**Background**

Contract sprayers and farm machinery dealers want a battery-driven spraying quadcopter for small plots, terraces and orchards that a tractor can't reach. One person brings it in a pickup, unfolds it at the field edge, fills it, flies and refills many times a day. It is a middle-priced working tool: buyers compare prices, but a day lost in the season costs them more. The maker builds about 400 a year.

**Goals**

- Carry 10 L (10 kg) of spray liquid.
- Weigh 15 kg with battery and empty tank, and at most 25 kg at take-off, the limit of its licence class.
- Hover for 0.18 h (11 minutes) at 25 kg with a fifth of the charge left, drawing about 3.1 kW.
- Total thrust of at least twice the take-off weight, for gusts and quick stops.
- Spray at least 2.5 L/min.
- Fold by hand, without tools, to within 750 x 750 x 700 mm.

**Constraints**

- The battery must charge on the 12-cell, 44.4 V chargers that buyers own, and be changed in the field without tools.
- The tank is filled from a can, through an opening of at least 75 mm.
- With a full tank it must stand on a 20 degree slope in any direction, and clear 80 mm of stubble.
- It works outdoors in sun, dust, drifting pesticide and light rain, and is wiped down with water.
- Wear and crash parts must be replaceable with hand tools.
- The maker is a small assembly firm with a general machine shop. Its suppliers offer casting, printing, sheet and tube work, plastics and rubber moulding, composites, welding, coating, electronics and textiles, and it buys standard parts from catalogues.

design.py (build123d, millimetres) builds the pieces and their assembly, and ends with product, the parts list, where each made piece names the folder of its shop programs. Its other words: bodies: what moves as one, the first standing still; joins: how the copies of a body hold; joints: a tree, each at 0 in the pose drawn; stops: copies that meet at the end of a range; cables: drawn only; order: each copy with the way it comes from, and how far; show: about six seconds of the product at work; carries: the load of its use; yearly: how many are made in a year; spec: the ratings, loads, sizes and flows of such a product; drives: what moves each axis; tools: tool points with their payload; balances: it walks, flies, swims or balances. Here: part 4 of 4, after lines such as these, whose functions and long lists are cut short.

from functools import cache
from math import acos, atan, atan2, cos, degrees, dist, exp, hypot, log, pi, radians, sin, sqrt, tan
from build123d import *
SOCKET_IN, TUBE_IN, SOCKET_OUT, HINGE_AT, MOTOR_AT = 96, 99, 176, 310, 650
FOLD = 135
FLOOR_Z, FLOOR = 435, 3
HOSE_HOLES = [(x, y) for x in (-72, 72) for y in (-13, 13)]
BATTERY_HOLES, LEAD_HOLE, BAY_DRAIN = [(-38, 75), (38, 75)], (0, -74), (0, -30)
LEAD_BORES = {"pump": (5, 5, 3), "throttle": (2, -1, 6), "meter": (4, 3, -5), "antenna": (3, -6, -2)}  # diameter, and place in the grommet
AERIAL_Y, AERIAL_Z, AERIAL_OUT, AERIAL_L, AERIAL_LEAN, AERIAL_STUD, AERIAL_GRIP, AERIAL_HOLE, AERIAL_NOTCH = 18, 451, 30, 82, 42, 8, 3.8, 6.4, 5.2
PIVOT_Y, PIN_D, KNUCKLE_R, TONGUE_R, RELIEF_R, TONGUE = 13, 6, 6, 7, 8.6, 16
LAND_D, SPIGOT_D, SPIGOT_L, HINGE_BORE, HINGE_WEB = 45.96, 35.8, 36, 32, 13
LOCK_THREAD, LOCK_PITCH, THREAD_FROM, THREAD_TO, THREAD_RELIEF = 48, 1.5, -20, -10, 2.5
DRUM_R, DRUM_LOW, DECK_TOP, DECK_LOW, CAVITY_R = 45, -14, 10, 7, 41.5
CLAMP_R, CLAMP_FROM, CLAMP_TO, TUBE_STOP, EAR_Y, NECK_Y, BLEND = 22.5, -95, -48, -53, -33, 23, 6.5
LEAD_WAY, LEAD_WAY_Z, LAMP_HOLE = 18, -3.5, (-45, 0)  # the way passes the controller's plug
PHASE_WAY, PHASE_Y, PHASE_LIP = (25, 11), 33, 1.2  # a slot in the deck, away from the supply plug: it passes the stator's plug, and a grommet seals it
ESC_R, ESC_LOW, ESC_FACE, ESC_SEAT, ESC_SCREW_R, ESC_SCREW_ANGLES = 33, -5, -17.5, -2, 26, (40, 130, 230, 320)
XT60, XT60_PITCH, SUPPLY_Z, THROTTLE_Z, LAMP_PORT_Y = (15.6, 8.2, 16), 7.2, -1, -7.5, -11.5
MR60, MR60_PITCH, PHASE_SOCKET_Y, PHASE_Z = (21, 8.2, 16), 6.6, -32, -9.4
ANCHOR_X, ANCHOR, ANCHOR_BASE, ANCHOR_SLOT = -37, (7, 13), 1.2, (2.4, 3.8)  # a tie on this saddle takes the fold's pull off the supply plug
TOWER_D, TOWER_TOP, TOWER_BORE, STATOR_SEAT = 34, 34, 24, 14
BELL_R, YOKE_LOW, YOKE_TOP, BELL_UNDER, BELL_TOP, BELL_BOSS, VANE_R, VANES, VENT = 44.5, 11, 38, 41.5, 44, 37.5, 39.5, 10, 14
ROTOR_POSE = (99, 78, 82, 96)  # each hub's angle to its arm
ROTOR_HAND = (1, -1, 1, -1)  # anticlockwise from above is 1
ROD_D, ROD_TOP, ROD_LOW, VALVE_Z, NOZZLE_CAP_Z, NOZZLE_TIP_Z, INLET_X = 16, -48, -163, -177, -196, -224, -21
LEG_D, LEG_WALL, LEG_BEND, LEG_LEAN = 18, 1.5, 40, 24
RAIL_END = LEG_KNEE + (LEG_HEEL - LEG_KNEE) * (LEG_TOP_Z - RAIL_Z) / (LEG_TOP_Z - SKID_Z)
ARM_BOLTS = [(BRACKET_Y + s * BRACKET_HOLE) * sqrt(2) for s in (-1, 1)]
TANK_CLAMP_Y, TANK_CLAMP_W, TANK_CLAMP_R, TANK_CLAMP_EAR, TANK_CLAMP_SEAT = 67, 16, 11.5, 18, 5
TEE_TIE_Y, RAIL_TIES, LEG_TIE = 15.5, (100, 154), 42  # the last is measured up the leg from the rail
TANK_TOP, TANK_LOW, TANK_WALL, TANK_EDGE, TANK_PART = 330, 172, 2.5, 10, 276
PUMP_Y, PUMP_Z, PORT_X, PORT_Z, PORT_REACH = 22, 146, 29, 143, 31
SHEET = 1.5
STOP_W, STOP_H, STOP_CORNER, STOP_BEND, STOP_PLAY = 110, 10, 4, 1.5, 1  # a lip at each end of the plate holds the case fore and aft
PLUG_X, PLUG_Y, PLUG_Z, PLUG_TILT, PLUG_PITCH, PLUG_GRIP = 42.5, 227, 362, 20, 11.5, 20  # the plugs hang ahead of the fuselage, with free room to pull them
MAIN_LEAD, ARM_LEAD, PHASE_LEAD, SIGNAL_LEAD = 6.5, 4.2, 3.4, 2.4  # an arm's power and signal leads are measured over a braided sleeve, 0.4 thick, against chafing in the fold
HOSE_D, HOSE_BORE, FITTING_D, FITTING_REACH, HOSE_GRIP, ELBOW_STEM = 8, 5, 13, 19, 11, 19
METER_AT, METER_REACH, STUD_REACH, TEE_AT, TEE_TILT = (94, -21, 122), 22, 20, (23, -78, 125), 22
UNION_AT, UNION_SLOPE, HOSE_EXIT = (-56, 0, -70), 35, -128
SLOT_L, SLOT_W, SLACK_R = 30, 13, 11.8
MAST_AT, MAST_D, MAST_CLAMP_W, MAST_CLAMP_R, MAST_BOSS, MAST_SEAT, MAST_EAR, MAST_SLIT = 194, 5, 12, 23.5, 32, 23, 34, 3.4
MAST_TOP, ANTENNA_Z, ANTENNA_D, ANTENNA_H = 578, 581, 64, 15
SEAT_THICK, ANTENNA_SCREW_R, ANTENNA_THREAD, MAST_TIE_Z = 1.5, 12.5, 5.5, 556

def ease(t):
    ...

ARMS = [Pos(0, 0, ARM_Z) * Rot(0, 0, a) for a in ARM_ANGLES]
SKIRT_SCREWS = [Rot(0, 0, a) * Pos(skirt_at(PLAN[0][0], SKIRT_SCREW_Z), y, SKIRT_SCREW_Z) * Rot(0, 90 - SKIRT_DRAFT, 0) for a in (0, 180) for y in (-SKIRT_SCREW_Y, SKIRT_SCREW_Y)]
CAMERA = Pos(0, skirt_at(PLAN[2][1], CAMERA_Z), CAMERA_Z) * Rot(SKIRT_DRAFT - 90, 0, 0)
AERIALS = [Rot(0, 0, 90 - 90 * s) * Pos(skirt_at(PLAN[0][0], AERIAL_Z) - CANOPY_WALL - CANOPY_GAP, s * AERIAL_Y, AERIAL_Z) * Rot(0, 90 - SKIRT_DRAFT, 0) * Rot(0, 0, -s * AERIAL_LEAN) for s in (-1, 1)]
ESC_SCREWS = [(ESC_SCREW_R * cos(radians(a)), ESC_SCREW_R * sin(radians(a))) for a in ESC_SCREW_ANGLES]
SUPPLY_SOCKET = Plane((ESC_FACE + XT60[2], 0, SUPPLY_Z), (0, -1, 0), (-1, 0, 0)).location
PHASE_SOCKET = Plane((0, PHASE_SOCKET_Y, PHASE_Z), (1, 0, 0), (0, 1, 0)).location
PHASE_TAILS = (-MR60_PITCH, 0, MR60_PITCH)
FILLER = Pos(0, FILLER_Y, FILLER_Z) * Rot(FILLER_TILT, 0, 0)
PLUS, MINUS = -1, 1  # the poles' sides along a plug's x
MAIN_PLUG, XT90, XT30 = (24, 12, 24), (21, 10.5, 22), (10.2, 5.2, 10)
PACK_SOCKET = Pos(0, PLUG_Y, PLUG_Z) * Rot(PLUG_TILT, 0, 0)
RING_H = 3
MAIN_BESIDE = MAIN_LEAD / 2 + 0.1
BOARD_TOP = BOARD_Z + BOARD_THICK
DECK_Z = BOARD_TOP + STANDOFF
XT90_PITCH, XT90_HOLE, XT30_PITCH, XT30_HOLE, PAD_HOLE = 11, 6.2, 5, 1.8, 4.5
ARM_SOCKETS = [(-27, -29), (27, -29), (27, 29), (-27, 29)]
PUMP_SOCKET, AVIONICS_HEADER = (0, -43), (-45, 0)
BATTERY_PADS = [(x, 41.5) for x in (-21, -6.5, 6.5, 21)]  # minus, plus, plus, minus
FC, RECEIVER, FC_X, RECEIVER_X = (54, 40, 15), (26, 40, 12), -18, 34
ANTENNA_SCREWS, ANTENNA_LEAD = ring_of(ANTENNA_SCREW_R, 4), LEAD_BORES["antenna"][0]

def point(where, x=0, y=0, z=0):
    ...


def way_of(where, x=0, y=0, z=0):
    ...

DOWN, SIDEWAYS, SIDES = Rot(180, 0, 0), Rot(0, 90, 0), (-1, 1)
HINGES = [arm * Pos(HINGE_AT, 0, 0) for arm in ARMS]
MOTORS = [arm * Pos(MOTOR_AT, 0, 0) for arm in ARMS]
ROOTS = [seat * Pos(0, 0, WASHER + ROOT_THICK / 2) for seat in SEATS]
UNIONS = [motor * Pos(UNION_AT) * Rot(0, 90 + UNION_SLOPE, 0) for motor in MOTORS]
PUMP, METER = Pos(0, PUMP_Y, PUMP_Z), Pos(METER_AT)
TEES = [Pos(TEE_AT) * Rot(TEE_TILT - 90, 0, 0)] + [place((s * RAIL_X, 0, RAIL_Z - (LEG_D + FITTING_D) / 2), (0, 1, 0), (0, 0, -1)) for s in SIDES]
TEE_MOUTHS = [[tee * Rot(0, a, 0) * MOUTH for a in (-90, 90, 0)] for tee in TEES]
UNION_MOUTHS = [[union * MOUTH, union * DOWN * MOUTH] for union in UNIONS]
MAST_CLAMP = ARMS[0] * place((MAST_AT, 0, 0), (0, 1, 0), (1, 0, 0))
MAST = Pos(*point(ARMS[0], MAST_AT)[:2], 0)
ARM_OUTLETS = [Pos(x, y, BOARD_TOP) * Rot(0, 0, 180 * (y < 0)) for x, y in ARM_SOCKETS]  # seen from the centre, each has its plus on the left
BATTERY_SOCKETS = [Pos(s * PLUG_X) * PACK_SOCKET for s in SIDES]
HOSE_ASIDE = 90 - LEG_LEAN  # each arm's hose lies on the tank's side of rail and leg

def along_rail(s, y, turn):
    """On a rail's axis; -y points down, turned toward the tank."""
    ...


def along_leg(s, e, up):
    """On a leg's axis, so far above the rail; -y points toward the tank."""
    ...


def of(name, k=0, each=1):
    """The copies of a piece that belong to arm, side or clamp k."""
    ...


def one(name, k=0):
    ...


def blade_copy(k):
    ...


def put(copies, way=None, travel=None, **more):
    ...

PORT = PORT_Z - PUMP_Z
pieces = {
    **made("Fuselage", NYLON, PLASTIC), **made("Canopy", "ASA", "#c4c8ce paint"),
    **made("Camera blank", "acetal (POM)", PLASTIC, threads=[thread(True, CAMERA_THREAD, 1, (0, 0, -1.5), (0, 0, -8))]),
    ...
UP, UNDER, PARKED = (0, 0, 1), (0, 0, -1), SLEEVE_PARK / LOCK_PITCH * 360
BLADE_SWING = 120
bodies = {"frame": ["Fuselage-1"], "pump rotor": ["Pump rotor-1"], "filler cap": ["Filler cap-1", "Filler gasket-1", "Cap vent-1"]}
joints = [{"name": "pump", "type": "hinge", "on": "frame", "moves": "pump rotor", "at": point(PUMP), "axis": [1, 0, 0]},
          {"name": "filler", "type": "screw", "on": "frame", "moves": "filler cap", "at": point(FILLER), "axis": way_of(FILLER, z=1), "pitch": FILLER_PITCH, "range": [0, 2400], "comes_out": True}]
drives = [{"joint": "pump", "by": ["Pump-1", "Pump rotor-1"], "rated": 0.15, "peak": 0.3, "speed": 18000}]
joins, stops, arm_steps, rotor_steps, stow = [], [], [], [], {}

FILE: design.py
for k, (arm, hinge, motor) in enumerate(zip(ARMS, HINGES, MOTORS)):
    n, out, back = k + 1, way_of(arm, 1), way_of(arm, -1)
    my = lambda name: one(name, k)
    lower, upper = ([one(f"Bearing {r} ring", 2 * k + i) for r in ("outer", "inner")] for i in (0, 1))
    nozzle_parts, union_parts = [my("Nozzle body"), my("Nozzle cap"), my("Nozzle tip")], [my("Hose union"), *of("Union release ring", k, 2)]
    spigot_screws, fold_washers, controller_screws = of("Spigot screw", k, 2), of("Fold washer", k, 2), of("Controller screw", k, len(ESC_SCREWS))
    bodies[f"arm {n}"] = [*map(my, ("Outer hinge", "Outer tube", "Hose grommet", "Motor mount", "Stator", "Stator winding", "Motor controller", "Lead bush", "Arm lamp", "Mount cover", "Nozzle socket", "Nozzle rod", "Rod screw", "Nozzle hose")),
                          *map(my, ("Locating screw", "Preload spring", "Phase grommet", "Phase plug", "Controller plug", "Tie saddle", "Saddle screw", "Supply tie")), spigot_screws[1], fold_washers[0], *controller_screws,
                          *nozzle_parts, *union_parts, lower[0], upper[0], *of("Mount screw", k, 3), *of("Cover screw", k, 4), *of("Nozzle screw", k, 4)]
    bodies[f"sleeve {n}"] = [my("Lock sleeve")]
    bodies[f"rotor {n}"] = [*map(my, ("Motor bell", "Magnet ring", "Rotor shaft", "Bearing spacer", "Shaft retainer", "Shaft screw with thread lock", "Propeller hub", "Hub plate")), lower[1], upper[1],
                            *of("Hub screw with thread lock", k, 4), *of("Post screw with thread lock", k, 2), *of("Blade bolt with thread lock", k, 2), *of("Blade washer", k, 4), *of("Wave washer", k, 2)]
    folded = {f"lock {n}": PARKED, f"blade {n}a": 180 - ROTOR_POSE[k], f"blade {n}b": -ROTOR_POSE[k]}
    stow.update(folded)
    # The arm folds by hand once its sleeve is back. The sleeve leaves the inner half's thread after eight turns and slides the rest of its way along the outer tube
    joints += [{"name": f"fold {n}", "type": "hinge", "on": "frame", "moves": f"arm {n}", "at": point(hinge, 0, PIVOT_Y), "axis": UP, "range": [0, FOLD], "after": folded, "holds_by": [fold_washers[1], my("Outer hinge")]},
               {"name": f"lock {n}", "type": "screw", "on": f"arm {n}", "moves": f"sleeve {n}", "at": point(hinge), "axis": out, "pitch": LOCK_PITCH, "range": [0, PARKED], "comes_out": True},
               {"name": f"rotor {n}", "type": "hinge", "on": f"arm {n}", "moves": f"rotor {n}", "at": point(motor, z=BELL_TOP), "axis": UP}]
    drives.append({"joint": f"rotor {n}", "by": [my("Stator"), my("Magnet ring")], "rated": 2.8, "peak": 5.5, "speed": 24000})
    stops += [{"joint": f"fold {n}", "at": a, "between": [my("Outer hinge"), my("Inner hinge")]} for a in (0, FOLD)]
    for i, letter in enumerate("ab"):
        b, name = 2 * k + i, f"blade {n}{letter}"
        bodies[name] = [blade_copy(b), one("Blade bush", b)]
        joins.append([*bodies[name], "overmould"])
        joints.append({"name": name, "type": "hinge", "on": f"rotor {n}", "moves": name, "at": point(ROOTS[b]), "axis": UP, "range": [-BLADE_SWING, BLADE_SWING], "holds_by": [one("Blade washer", 2 * b + 1), blade_copy(b)]})
    joins += [[my(a), my(b), how] for a, b, how in (
        ("Inner hinge", "Inner tube", "glue"), ("Outer hinge", "Outer tube", "glue"), ("Hose grommet", "Outer tube", "snap"), ("Motor mount", "Outer tube", "clamp"),
        ("Stator", "Motor mount", "glue"), ("Magnet ring", "Motor bell", "glue"), ("Rotor shaft", "Motor bell", "press"), ("Phase grommet", "Motor mount", "snap"), ("Arm lamp", "Motor mount", "glue"),
        ("Lead bush", "Motor mount", "press"), ("Nozzle rod", "Nozzle socket", "glue"), ("Nozzle body", "Nozzle rod", "clamp"), ("Supply tie", "Tie saddle", "tie"))]
    joins += [[my("Nozzle hose"), my(fitting), "press"] for fitting in ("Nozzle body", "Hose union")]  # pushed in, and held by the fitting's collet
    joins += [[my("Arm socket"), "Distribution board-1", "solder"], [lower[0], my("Motor mount"), "press"], [fold_washers[0], my("Outer hinge"), "glue"]]
    joins += [[my("Arm socket"), my("Arm plug"), "press"], *([my(plug), my("Motor controller"), "press"] for plug in ("Controller plug", "Phase plug"))]  # a plug is held by its sprung contacts
    joins += [[b[1], my("Rotor shaft"), "press"] for b in (lower, upper)]  # a push fit, clamped end to end by the shaft screw
    arm_steps += [
        {"group": f"bell {n}", "steps": [put(my("Motor bell")), put(my("Rotor shaft"), UP, 45), put(my("Magnet ring"), UNDER, 35)]},
        {"group": f"drive {n}", "steps": [
            put(my("Motor mount")), put(my("Lead bush"), back, 50), put(lower, UNDER, 32), put(my("Bearing spacer"), UP, 25), put(my("Preload spring"), UP, 12), put(upper, UP, 10),
            put(my("Phase grommet"), UP, 10), put([my("Stator"), my("Stator winding")], UP, 26), put(f"@bell {n}", UP, 32), put(my("Shaft retainer"), UNDER, 25), put(my("Shaft screw with thread lock"), UNDER, 35),
            put(my("Tie saddle"), UNDER, 25), put(my("Saddle screw"), UNDER, 28), put(my("Motor controller"), UNDER, 25), put(controller_screws, UNDER, 28), put(my("Phase plug"), path=[way_of(arm, y=9), [0, 0, -25]])]},
        {"group": f"tongue {n}", "steps": [put(my("Outer hinge")), put(fold_washers[0], UNDER, 20), put(fold_washers[1], UP, 20), put(my("Fold spring"), UP, 20)]},
        # Leads and hose are drawn in from the inner end, the controller's plug first, before the cover goes on
        {"group": f"arm {n}", "steps": [
            put(my("Inner hinge")), put(my("Sleeve O-ring"), out, 40), put(f"@tongue {n}", out, 15), put(my("Hinge pin"), UP, 42),
            put(my("Inner tube"), back, 45), put(my("Outer tube"), out, 45), put(spigot_screws, UNDER, 12), put(my("Lock sleeve"), out, 330), put(my("Hose grommet"), UNDER, 10),
            put(f"@drive {n}", out, 45), put(my("Locating screw"), UNDER, 10), put(of("Mount screw", k, 3), UP, 30), put(my("Controller plug"), path=[way_of(arm, -7.8), [0, 0, -25]]), put(my("Supply tie"), in_place="tied"),
            put(my("Arm lamp"), UNDER, 15), put(my("Mount cover"), UNDER, 15), put(of("Cover screw", k, 4), UNDER, 15), put(my("Nozzle socket"), UNDER, 15), put(of("Nozzle screw", k, 4), UNDER, 25),
            put(my("Nozzle rod"), UNDER, 40), put(nozzle_parts, UNDER, 15), put(my("Rod screw"), out, 15), put(my("Nozzle hose"), UP, 14), put(union_parts, way_of(UNIONS[k], z=-1), 18),
            *([put("Mast clamp-1", back, 105), put("Mast screw-1", way_of(MAST_CLAMP, 1), 20)] if k == 0 else [])]},
        put(f"@arm {n}", out, 82)]
    washers = of("Blade washer", k, 4)
    rotor_steps += [{"group": f"blade {n}{letter}", "steps": [put(one("Blade bush", b)), put(blade_copy(b), UP, 10)]} for b, letter in enumerate("ab", 2 * k)]  # in the mould
    rotor_steps += [put(my("Propeller hub"), UP, 10), put(of("Hub screw with thread lock", k, 4), UP, 30), put(washers[::2], UP, 12), *(put(f"@blade {n}{letter}", UP, 25) for letter in "ab"), put(washers[1::2], UP, 5),
                    put(of("Wave washer", k, 2), UP, 5), put(my("Hub plate"), UP, 5), put(of("Blade bolt with thread lock", k, 2), UP, 30), put(of("Post screw with thread lock", k, 2), UP, 12)]

tee_parts = [[one("Hose tee", i), *of("Tee release ring", i, 3)] for i in range(3)]
skid_steps = []
for k, s in enumerate(SIDES):
    out, inward, legs, rail_copy, skid_copy = (s, 0, 0), (-s, 0, 0), of("Leg", k, 2), one("Tank rail", k), one("Skid tube", k)
    halves, screws = of("Collar half", k, 4), of("Collar screw", k, 4)
    joins += [[leg_copy, rail_copy, "weld"] for leg_copy in legs]  # TIG
    joins += [[one(name, 2 * k + i), legs[i], "clamp"] for i in (0, 1) for name in ("Leg bracket", "Bracket cap")]
    joins += [[one(name, 2 * k + i), rail_copy, "clamp"] for i in (0, 1) for name in ("Tank clamp", "Tank clamp cap")]
    joins += [[half, tube, "clamp"] for i, half in enumerate(halves) for tube in (legs[i // 2], skid_copy)]
    ties, hose_ties = of("Cable tie", k, 2), of("Hose tie", k, 6)
    joins += [[band, other, "tie"] for band in ties for other in (rail_copy, one("Hose tee", k + 1))]
    joins += [[band, rail_copy if i % 3 else legs[i // 3], "tie"] for i, band in enumerate(hose_ties)]
    skid_steps.append([
        {"group": f"skid {k + 1}", "steps": [
            put(rail_copy), put(legs[0], (0, -1, 0), 20), put(legs[1], (0, 1, 0), 20), put(halves[1::2], UNDER, 20), put(skid_copy, UP, 20), put(halves[::2], UP, 20),
            put(screws[::2], UP, 28), put(screws[1::2], UNDER, 28), put(of("Tank clamp", k, 2), inward, 15), put(of("Tank clamp cap", k, 2), out, 15),
            put(of("Tank clamp screw", k, 8), out, 20), put(tee_parts[k + 1], UNDER, 15), put(ties + hose_ties, in_place="tied")]},
        put(f"@skid {k + 1}", out, 60), put(of("Bracket cap", k, 2), out, 20), put(of("Bracket screw", k, 8), out, 25)])


def join(how, *pairs):
    """A name without a number stands for its first copy."""
    return [[*(name if name[-1].isdigit() else one(name) for name in pair), how] for pair in pairs]


SEALS = of("Side seal", 0, 2) + of("End seal", 0, 2)
joins += join("press", *[(c, "Fuselage") for c in of("Board insert", 0, 4)], *[(c, "Tank") for c in of("Tank insert", 0, 8)])  # knurled and melted in
joins += join("snap", *[(c, "Fuselage") for c in (*of("Grommet", 0, 4), *of("Battery grommet", 0, 2), "Lead grommet")], ("Cap vent", "Filler cap"), ("Filler gasket", "Filler cap"))
joins += join("solder", ("Pump socket", "Distribution board"))
joins += join("press", ("Pump plug", "Pump socket"), *zip(of("Battery plug", 0, 2), of("Battery socket", 0, 2)))  # held by their sprung contacts
joins += join("glue", ("Flight controller", "Avionics plate"), ("Receiver", "Avionics plate"))  # double-sided foam tape
joins += join("clamp", ("Mast clamp", "Inner tube")) + join("glue", ("Mast", "Mast clamp"), ("Antenna seat", "Mast"), ("Case foam", "Case tray"), ("Lid pad", "Case lid"))
joins += join("glue", *[(c, "Fuselage") for c in SEALS]) + join("tie", ("Mast tie", "Mast"))
joins += join("weld", ("Filler neck", "Tank"), ("Outlet neck", "Tank"))  # spin-welded, each driven by a threaded mandrel; every tank is leak-tested
joins += join("press", ("Sump hose", "Stud elbow-1"), ("Sump hose", "Stud fitting-1"), ("Meter hose", "Stud fitting-2"), ("Meter hose", "Stud elbow-2"), ("Pump hose", "Stud fitting-3"), ("Pump hose", "Hose tee-1"),
              ("Left hose", "Hose tee-1"), ("Left hose", "Hose tee-2"), ("Right hose", "Hose tee-1"), ("Right hose", "Hose tee-3"))  # pushed in, and held by the fittings' collets
joins += join("sew", ("Case zip", "Case tray"), ("Case zip", "Case lid"))  # the zip's two tapes are one shut band
joins += join("tie", *[(c, "Case lid") for c in of("Battery strap", 0, 2)])  # each drawn tight through its cam buckle

FILLER_WAY, NOSE = way_of(FILLER, z=1), way_of(CAMERA, z=1)
order = [
    put("Fuselage-1"), put(of("Board insert", 0, 4), UP, 50), put([*of("Grommet", 0, 4), *of("Battery grommet", 0, 2), "Lead grommet-1"], UNDER, 10),
    *[put(seal, way, 45) for seal, way in zip(SEALS, ((1, 0, 0), (-1, 0, 0), (0, 1, 0), (0, -1, 0)))],
    *[put(one(name, i), way_of(at, z=way), 10) for i, at in enumerate(AERIALS) for name, way in (("Aerial", 1), ("Aerial washer", -1), ("Aerial nut", -1))],
    {"group": "board", "steps": [put("Distribution board-1"), put([*of("Arm socket", 0, 4), "Pump socket-1"], UP, 8)]}, put("@board", UP, 55), put(of("Standoff", 0, 4), UP, 52), put(of("Lead tie", 0, 2), in_place="tied"),
    *arm_steps, put(of("Leg bracket", 0, 4), UNDER, 15), put(of("Crush sleeve", 0, 8), UP, 60), put(of("Arm saddle", 0, 4), UP, 12), put("Top plate-1", UP, 10), put(of("Arm bolt", 0, 8), UP, 65),
    put([*of("Arm plug", 0, 4), "Pump plug-1"], UP, 40),
    {"group": "tank", "steps": [
        put("Tank-1"), put("Filler neck-1", FILLER_WAY, 10), put(of("Tank insert", 0, 4), UP, 10), put(of("Tank insert", 1, 4), UNDER, 10), put("Battery plate-1", UP, 15), put(of("Plate washer", 0, 4), UP, 5), put(of("Plate screw", 0, 4), UP, 12),
        put("Outlet neck-1", UNDER, 8), put("Strainer-1", UNDER, 40), put("Outlet gasket-1", UNDER, 8), put("Outlet cap-1", UNDER, 20), put("Stud elbow-1", UNDER, 12), put(["Pump-1", "Pump rotor-1"], UNDER, 20), put(of("Pump washer", 0, 4), UNDER, 50), put(of("Pump screw", 0, 4), UNDER, 50),
        put("Stud elbow-2", (0, 1, 0), 12), put("Stud fitting-3", (0, -1, 0), 12)]},
    *skid_steps[0], put("@tank", (1, 0, 0), 320), *skid_steps[1], put(of("Tank sleeve", 0, 4), UP, 58), put(of("Tank washer", 0, 4), UP, 45), put(of("Tank bolt", 0, 4), UP, 55),
    put("Sump hose-1", in_place="threaded"), put("Stud fitting-1", (0, 1, 0), 15), put("Flow meter-1", (0, 1, 0), 10), put("Stud fitting-2", (0, 1, 0), 10), put("Meter hose-1", in_place="threaded"),
    put("Pump hose-1", (0, -1, 0), 14), put(tee_parts[0], way_of(TEES[0], z=-1), 16), put(["Left hose-1", "Right hose-1"], in_place="threaded"),
    {"group": "filler", "steps": [put("Filler cap-1"), put("Cap vent-1", FILLER_WAY, 10), put("Filler gasket-1", [-v for v in FILLER_WAY], 25)]}, put("@filler", FILLER_WAY, 24),
    put("Avionics plate-1", UP, 10), put(of("Avionics screw", 0, 4), UP, 12), put(["Flight controller-1", "Receiver-1"], UP, 10),
    {"group": "canopy", "steps": [put("Canopy-1"), put("Camera seal-1", NOSE, 5), put("Camera blank-1", NOSE, 12), put("Camera ring-1", [-v for v in NOSE], 12)]}, put("@canopy", UP, 75),
    *[put(one("Canopy screw", i), way_of(at, z=1), 14) for i, at in enumerate(SKIRT_SCREWS)], put("Mast-1", UP, 12),
    {"group": "antenna", "steps": [put("Satellite antenna-1"), put("Antenna seat-1", UNDER, 8), put(of("Antenna screw", 0, 4), UNDER, 18)]}, put("@antenna", UP, 12), put("Mast tie-1", in_place="tied"), *rotor_steps,
    {"group": "lid", "steps": [put("Case lid-1"), put("Lid pad-1", UNDER, 30)]},
    {"group": "battery", "steps": [put("Case tray-1"), put("Case foam-1", UP, 20), put("Case zip-1", UP, 5), put(["Battery-1", *(copy for name in ("socket", "plus lead", "minus lead") for copy in of(f"Battery {name}", 0, 2))], UP, 50), put("@lid", UP, 25)]},
    put("@battery", path=[[0, 0, STOP_H + 0.5], [0, 320, 0]]), put(of("Battery strap", 0, 2), in_place="threaded"), put(of("Battery plug", 0, 2), way_of(PACK_SOCKET, z=1), 14),
]


def route(body, where, *stations):
    """Points of a cable, each with its direction."""
    return [[body, point(where, *p), way_of(where, *Vector(*d).normalized())] for p, d in stations]


def bent(body, where, r, *corners):
    """Straight runs between corners, joined by bends of radius r."""
    spots = [Vector(c) for c in corners]
    ways = [(b - a).normalized() for a, b in zip(spots, spots[1:])]
    stations = [(spots[0], ways[0])]
    for p, u, v in zip(spots[1:], ways, ways[1:]):
        half = radians(u.get_angle(v)) / 2
        stations += [(p - u * (r * tan(half)), u), (p + (v - u).normalized() * (r / cos(half) - r), u + v), (p + v * (r * tan(half)), v)]
    return route(body, where, *stations, (spots[-1], ways[-1]))


def slack(body, where, a, b, turns):
    """A loose helix along a tube from a to b, of about so many turns."""
    (r0, start), (r1, end) = ((hypot(y, z), atan2(z, y)) for _, y, z in (a, b))
    sweep, ramp, count = end - start + 2 * pi * round(turns - (end - start) / (2 * pi)), 0.2, 16
    wound = lambda t: (t * t / (2 * ramp) if t < ramp else t - ramp / 2) / (1 - ramp) if t <= 0.5 else 1 - wound(1 - t)

    def at(t):
        r, angle = SLACK_R + (r0 - SLACK_R) * ease(1 - t / 0.25) + (r1 - SLACK_R) * ease(1 - (1 - t) / 0.25), start + sweep * wound(t)
        return Vector(a[0] + (b[0] - a[0]) * t, r * cos(angle), r * sin(angle))
    return route(body, where, *[(at(k / count), at(k / count + 0.001) - at(k / count - 0.001)) for k in range(count + 1)])


def cable(d, finish, *routes):
    stations = [station for part in routes for station in part]
    return {"d": d, "finish": finish, "through": [b for a, b in zip([None, *stations], stations) if not a or dist(a[1], b[1]) > 0.1]}


# Supply: a 12S 16 Ah pack, 44.4 V (50.4 V full), 70 A in hover and 240 A for seconds, shared by two 150 A anti-spark plugs with 8 AWG leads to the distribution board. The radio disarms the motors; pulling both plugs isolates.
# 44.4 V rail: each motor controller (80 A; 60 A at full thrust) by an XT90, two thin-walled 12 AWG leads of 3.4 in braided sleeves through its arm and an XT60, with minus at the chamfered end of every plug; two leads to its lamp. The pump (1.4 A) by an XT30 and a 4 A fuse.
# Phases, 58 A at peak torque: each stator's three sleeved 4 mm2 tails pass the deck's grommet and run under the controller to an MR60. All four are wired alike, and the hand of rotation is set in the controller.
# 5 V rail, 1.5 A from the board's fused converter: flight controller, and through it receiver, satellite antenna and flow meter.
# Signals: a throttle lead from the flight controller to each motor controller and to the pump; the meter, the antenna and the receiver each have a port on it; a coaxial lead runs to each aerial.
# Signal leads and the leads of pump, meter and antenna have several cores in one sheath; their small plugs and those of the lamp leads aren't drawn, nor is the pack's balance lead, which lies beside it in the case
# Each arm's hose is 1.15 m of the same 8 x 5 polyurethane hose, pushed into a rail's tee and the arm's union
WORLD, X, Y, RED, DARK, PALE, CLEAR = Location(), (1, 0, 0), (0, 1, 0), "#c81e1e rubber", "black rubber", "white rubber", "#dfe2e6 plastic"
POLE_LEADS = ((RED, PLUS), (DARK, MINUS))
PORT_LEVEL, PAST_BOLTS, SLACK_END = DECK_Z + SHEET + FC[2] / 2, ARM_BOLTS[1] + 4, HOSE_EXIT - 24
cables = []
for k, (arm, hinge, motor) in enumerate(zip(ARMS, HINGES, MOTORS)):
    body, (px, py) = f"arm {k + 1}", ARM_SOCKETS[k]
    sx, sy = (1 if v > 0 else -1 for v in (px, py))
    m = sx * sy

    def into_arm(x, y, z):
        """A line's last corner in the body, and its place past the arm's bolts."""
        return point(arm, x, y, z), point(arm, PAST_BOLTS, y, z)

    def along(start, lane, end):
        """Through the hinge's window; a helix on each side of it pays out what the fold draws."""
        return [*slack("frame", hinge, (PAST_BOLTS - HINGE_AT, *start), (-HINGE_WEB - 2, *lane), 0.15 * m - 1.25),
                *slack(body, hinge, (HINGE_WEB + 2, *lane), (MOTOR_AT - HINGE_AT + SLACK_END, *end), -1.75)]

    # Every arm is wired alike: plus passes the hinge below minus, and each lead joins the same pole of its two plugs
    for finish, pole in POLE_LEADS:
        x, _, top = point(ARM_OUTLETS[k], pole * XT90_PITCH / 2, 0, 1.5 * XT90[2])
        end = point(SUPPLY_SOCKET, pole * XT60_PITCH / 2, 0, 1.5 * XT60[2])
        start, turn_in = ((m * 7, 7), 80) if abs(x) > abs(px) else ((m * 9, -3), 77)
        cables.append(cable(ARM_LEAD, finish.replace("rubber", "fabric"), bent("frame", WORLD, 13, (x, py, top), (x, py, top + 13.5), (x + sx * 4, sy * 56, top + 13.5), *into_arm(turn_in, *start)), along(start, (-4.5, 5 * pole), (-10 * pole, -2)),
                            route(body, motor, ((TUBE_STOP - 30, *end[1:]), X), ((ANCHOR_X, *end[1:]), X), (end, X))))
    port, start = FC_X + sx * 6, (m * 11.5, 2.8)
    cables.append(cable(SIGNAL_LEAD, PALE.replace("rubber", "fabric"), bent("frame", WORLD, 8, (port, sy * (FC[1] / 2 - 1), PORT_LEVEL), (port, sy * 26, PORT_LEVEL), (sx * 16, sy * 38, PORT_LEVEL + 6), (sx * 18, sy * 60, PORT_LEVEL), (sx * 30, sy * 63, 476), *into_arm(86, *start)),
                        along(start, (0.2, 0), (0, 10)), route(body, motor, ((HOSE_EXIT + 10, 0, 2), (1, 0, -0.3)), *(((x, 0, SUPPLY_Z - 1.2), X) for x in (TUBE_STOP - 30, ANCHOR_X + 1)), ((-22, 0, THROTTLE_Z), X), ((ESC_FACE + 1, 0, THROTTLE_Z), X))))
    cables += [cable(PHASE_LEAD, DARK, bent(body, motor, 3 * PHASE_LEAD + 1, (x, PHASE_Y, STATOR_SEAT - 2.5), (x, PHASE_Y, PHASE_Z), point(PHASE_SOCKET, x, 0, 1.5 * MR60[2]))) for x in PHASE_TAILS]
    cables += [cable(1.2, finish, bent(body, motor, 3.6, (ESC_FACE + 1, LAMP_PORT_Y + s, SUPPLY_Z), (-24, LAMP_PORT_Y + s, SUPPLY_Z), (-36, s - 4, -9.5), (LAMP_HOLE[0], s, -9.5), (LAMP_HOLE[0], s, DRUM_LOW))) for finish, s in ((RED, 0.7), (DARK, -0.7))]
    # hose: from the tee, along the rail and up the leg in its ties, through the body and the arm to the union
    (hx, hy), start, lie = (sx * abs(HOSE_HOLES[0][0]), sy * abs(HOSE_HOLES[0][1])), (-m * 8, -7), (LEG_D + HOSE_D) / 2
    rail, leg = lambda y, drop, turn=HOSE_ASIDE: point(along_rail(sx, sy * y, turn), y=-drop), lambda up: point(along_leg(sx, sy, up), y=-lie)
    on_rail = [*(rail(FITTING_REACH + y, (LEG_D + FITTING_D) / 2, 0) for y in (RING_H, 13)), *(rail(TANK_CLAMP_Y + y, 18.8, 62) for y in (-12, 9)), rail(RAIL_TIES[0] - 5, lie), rail(RAIL_END, lie)]
    cables.append(cable(HOSE_D, CLEAR, bent("frame", WORLD, 25, *on_rail, leg(128), (sx * 82, sy * 112, 410), (hx, hy, 407), (hx, hy, 468), *into_arm(88, *start)),
                        along(start, (-11.8, 0), (0, -SLACK_R)), route(body, motor, ((HOSE_EXIT, 0, -19.5), (1, 0, -0.7))), route(body, UNION_MOUTHS[k][1], ((0, 0, RING_H), UNDER))))

PLUG_TOP, LOOP_Z = MAIN_PLUG[2] + PLUG_GRIP, BOARD_TOP + 20

for s, socket, (x, y) in zip(SIDES, BATTERY_SOCKETS, BATTERY_HOLES):
    for (finish, pole), inward, rise, dip in zip(POLE_LEADS, (1, -1), (16, 22), (404, 413)):
        plug, hole, pad = (point(socket, pole * PLUG_PITCH / 2, 0, PLUG_TOP + z) for z in (0, rise)), (x - s * inward * MAIN_BESIDE, y), BATTERY_PADS[::s][2 + (inward < 0)]
        cables.append(cable(MAIN_LEAD, finish, bent("frame", WORLD, 3 * MAIN_LEAD, *plug, (*hole, dip), (*hole, LOOP_Z), (*pad, LOOP_Z), (*pad, BOARD_TOP))))


def through_floor(lead, way):
    d, x, y = LEAD_BORES[lead]
    return [((LEAD_HOLE[0] + x, LEAD_HOLE[1] + y, FLOOR_Z + z), way) for z in (-2, FLOOR + 2)[::way[2]]]


PUMP_RUN = (((68, -62, 418), (1, 0.1, -0.1)), ((135, -72, 385), (1, -0.3, -0.9)), ((178, -90, 320), (0.3, 0, -1)), ((190, -84, 265), (0, 0.2, -1)), ((150, -45, 208), (-1, 0.9, -0.7)),
            ((60, 30, 162), (-1, 0.2, -0.1)), ((PORT_X + 10, PUMP_Y + 8, PUMP_Z + 14), (-1, 0, 0)))
FC_FRONT = 1 - FC[1] / 2
cables += [
    cable(5, DARK, route("frame", WORLD, ((*PUMP_SOCKET, BOARD_TOP + 1.5 * XT30[2]), UP), ((2.5, -58, 477), (0.15, -1, 0)), ((5, -73, 461), UNDER), *through_floor("pump", UNDER), ((23, -68, 416), (1, 0.2, 0)), *PUMP_RUN)),  # pump
    cable(2, DARK, route("frame", WORLD, ((FC_X + 12.5, FC_FRONT, PORT_LEVEL), (0, -1, 0)), ((-3, -30, 494), (0.2, -1, -0.2)), ((-3, -60, 484), (0, -1, -1.2)), ((-2, -68, 458), UNDER), *through_floor("throttle", UNDER), ((16, -64, 410), X)), route("frame", Pos(0, 4.8, 0), *PUMP_RUN)),  # its throttle
    cable(4, DARK, route("frame", WORLD, ((FC_X + 18, FC_FRONT, PORT_LEVEL), (0, -1, 0)), ((2, -58, 485), (0, -1, -0.5)), ((3, -79.5, 462), UNDER), *through_floor("meter", UNDER), ((21, -76, 416), (1, 0.15, 0)), ((70, -67, 418), (1, 0.1, -0.15)),
                         ((133, -77, 382), (1, -0.3, -0.9)), ((178, -95, 320), (0.3, 0, -1)), ((190, -89, 265), (0, 0.2, -1)), ((160, -45, 175), (-0.5, 0.4, -1)), ((METER_AT[0] + 19, *METER_AT[1:]), (-1, 0, 0)))),  # flow meter
    cable(ANTENNA_LEAD, DARK, route("frame", MAST, ((0, -ANTENNA_D / 2 - 4, ANTENNA_Z + 7), (0, -1, 0)), ((0, -46, ANTENNA_Z - 3), UNDER), ((0, -36, ANTENNA_Z - 13), Y), ((0, -15, ANTENNA_Z - 13), Y), *(((0, -(MAST_D + ANTENNA_LEAD) / 2, z), UNDER) for z in (MAST_TIE_Z + 1.5, 515)),
                         ((17, -20, 480), (0.3, -0.3, -1)), ((30, -14, 428), (1, 0.6, -0.6))),
          route("frame", WORLD, ((-70, -124, 421), (1, 0.7, 0)), ((-18, -84, 420), (1, 0.7, 0)), *through_floor("antenna", UP), ((-9, -58, 478), (-0.2, 1, 0.8)), ((-12, -44, 500), (-0.4, 0.6, 1)), ((-30, -30, 503), (-1, 0.8, -0.5)), ((FC_X - 18, FC_FRONT, PORT_LEVEL), (-0.1, 1, -0.6)))),  # antenna
    *[cable(1.4, finish, route("frame", WORLD, ((AVIONICS_HEADER[0], y, BOARD_TOP), UP), ((-55, y, 486), UP), ((FC_X - FC[0] / 2, y, PORT_LEVEL + 1), X))) for finish, y in ((RED, 3), (DARK, 0), (PALE, -3))],  # 5 V and battery sense
    *[cable(1.4, finish, route("frame", WORLD, ((FC_X + 18 - d, FC[1] / 2 - 1, PORT_LEVEL), Y), ((14, 33 + d, PORT_LEVEL + 1), X), ((RECEIVER_X - 6 + d, RECEIVER[1] / 2 - 1, PORT_LEVEL - 1.5), (0, -1, 0))))
      for finish, d in ((RED, -1.6), (DARK, 0), (PALE, 1.6))],  # receiver
    cable(1.8, DARK, route("frame", WORLD, ((RECEIVER_X + RECEIVER[0] / 2, 10, PORT_LEVEL), X), ((94, AERIAL_Y, 492), (1, 0, -0.3)), ((109, AERIAL_Y, 464), UNDER)), route("frame", AERIALS[1], ((0, 0, -AERIAL_STUD), UP))),
    cable(1.8, DARK, route("frame", WORLD, ((RECEIVER_X + 6, RECEIVER[1] / 2 - 1, PORT_LEVEL - 1.5), Y), ((28, 26, 505), (-1, -0.5, 0)), ((-50, 16, 505), (-1, 0, -0.1)), ((-94, AERIAL_Y, 492), (-1, 0, -0.3)), ((-109, AERIAL_Y, 464), UNDER)), route("frame", AERIALS[0], ((0, 0, -AERIAL_STUD), UP))),
]

spin = lambda turns: {**{f"rotor {k + 1}": hand * 360 * turns for k, hand in enumerate(ROTOR_HAND)}, "pump": 360 * turns}
folds = lambda angle: {f"fold {k + 1}": angle for k in range(4)}
product = {
    "name": "Agricultural spraying quadcopter drone",
    "yearly": 400,
    "pieces": pieces, "bodies": bodies, "joins": joins, "joints": joints, "stops": stops, "drives": drives, "cables": cables, "order": order,
    "balances": True,
    "tools": [{"on": "Tank-1", "at": [0, 0, TANK_LOW], "payload_kg": 10}],
    "carries": [{"on": ["Tank-1"], "newtons": 100}],
    "show": [{"move": spin(6), "seconds": 2.5, "steady": True}, {"move": stow, "seconds": 1}, {"move": folds(FOLD), "seconds": 1.2}, {"move": folds(0), "seconds": 1.2},
             {"move": dict.fromkeys(stow, 0), "seconds": 0.8}, {"move": spin(10), "seconds": 1.5, "steady": True}],
    "spec": {"grams": 15000, "volts": 44.4, "watts": 3100, "run_hours": 0.18, "use": "outdoor", "rpm": 2550,
             "loads": [{"on": "Propeller hub-1", "newtons": 150, "way": UP}],  # one rotor's full thrust
             # Tank to pump, pump to a rail's tee, and union to nozzle; the arm's hose, among the cables, joins the last two
             "flows": [{"of": "water", "bar": 0, "in": point(FILLER, z=10), "out": point(PUMP, PORT_X, 5, PORT), "bore": 4},
                       {"of": "water", "bar": 5, "in": point(PUMP, PORT_X, -5, PORT), "out": point(TEE_MOUTHS[1][0], z=-2), "bore": 4},
                       {"of": "water", "bar": 5, "in": point(UNIONS[0], z=-14), "out": point(MOTORS[0], z=NOZZLE_TIP_Z + 2.5), "bore": 1}]},
}
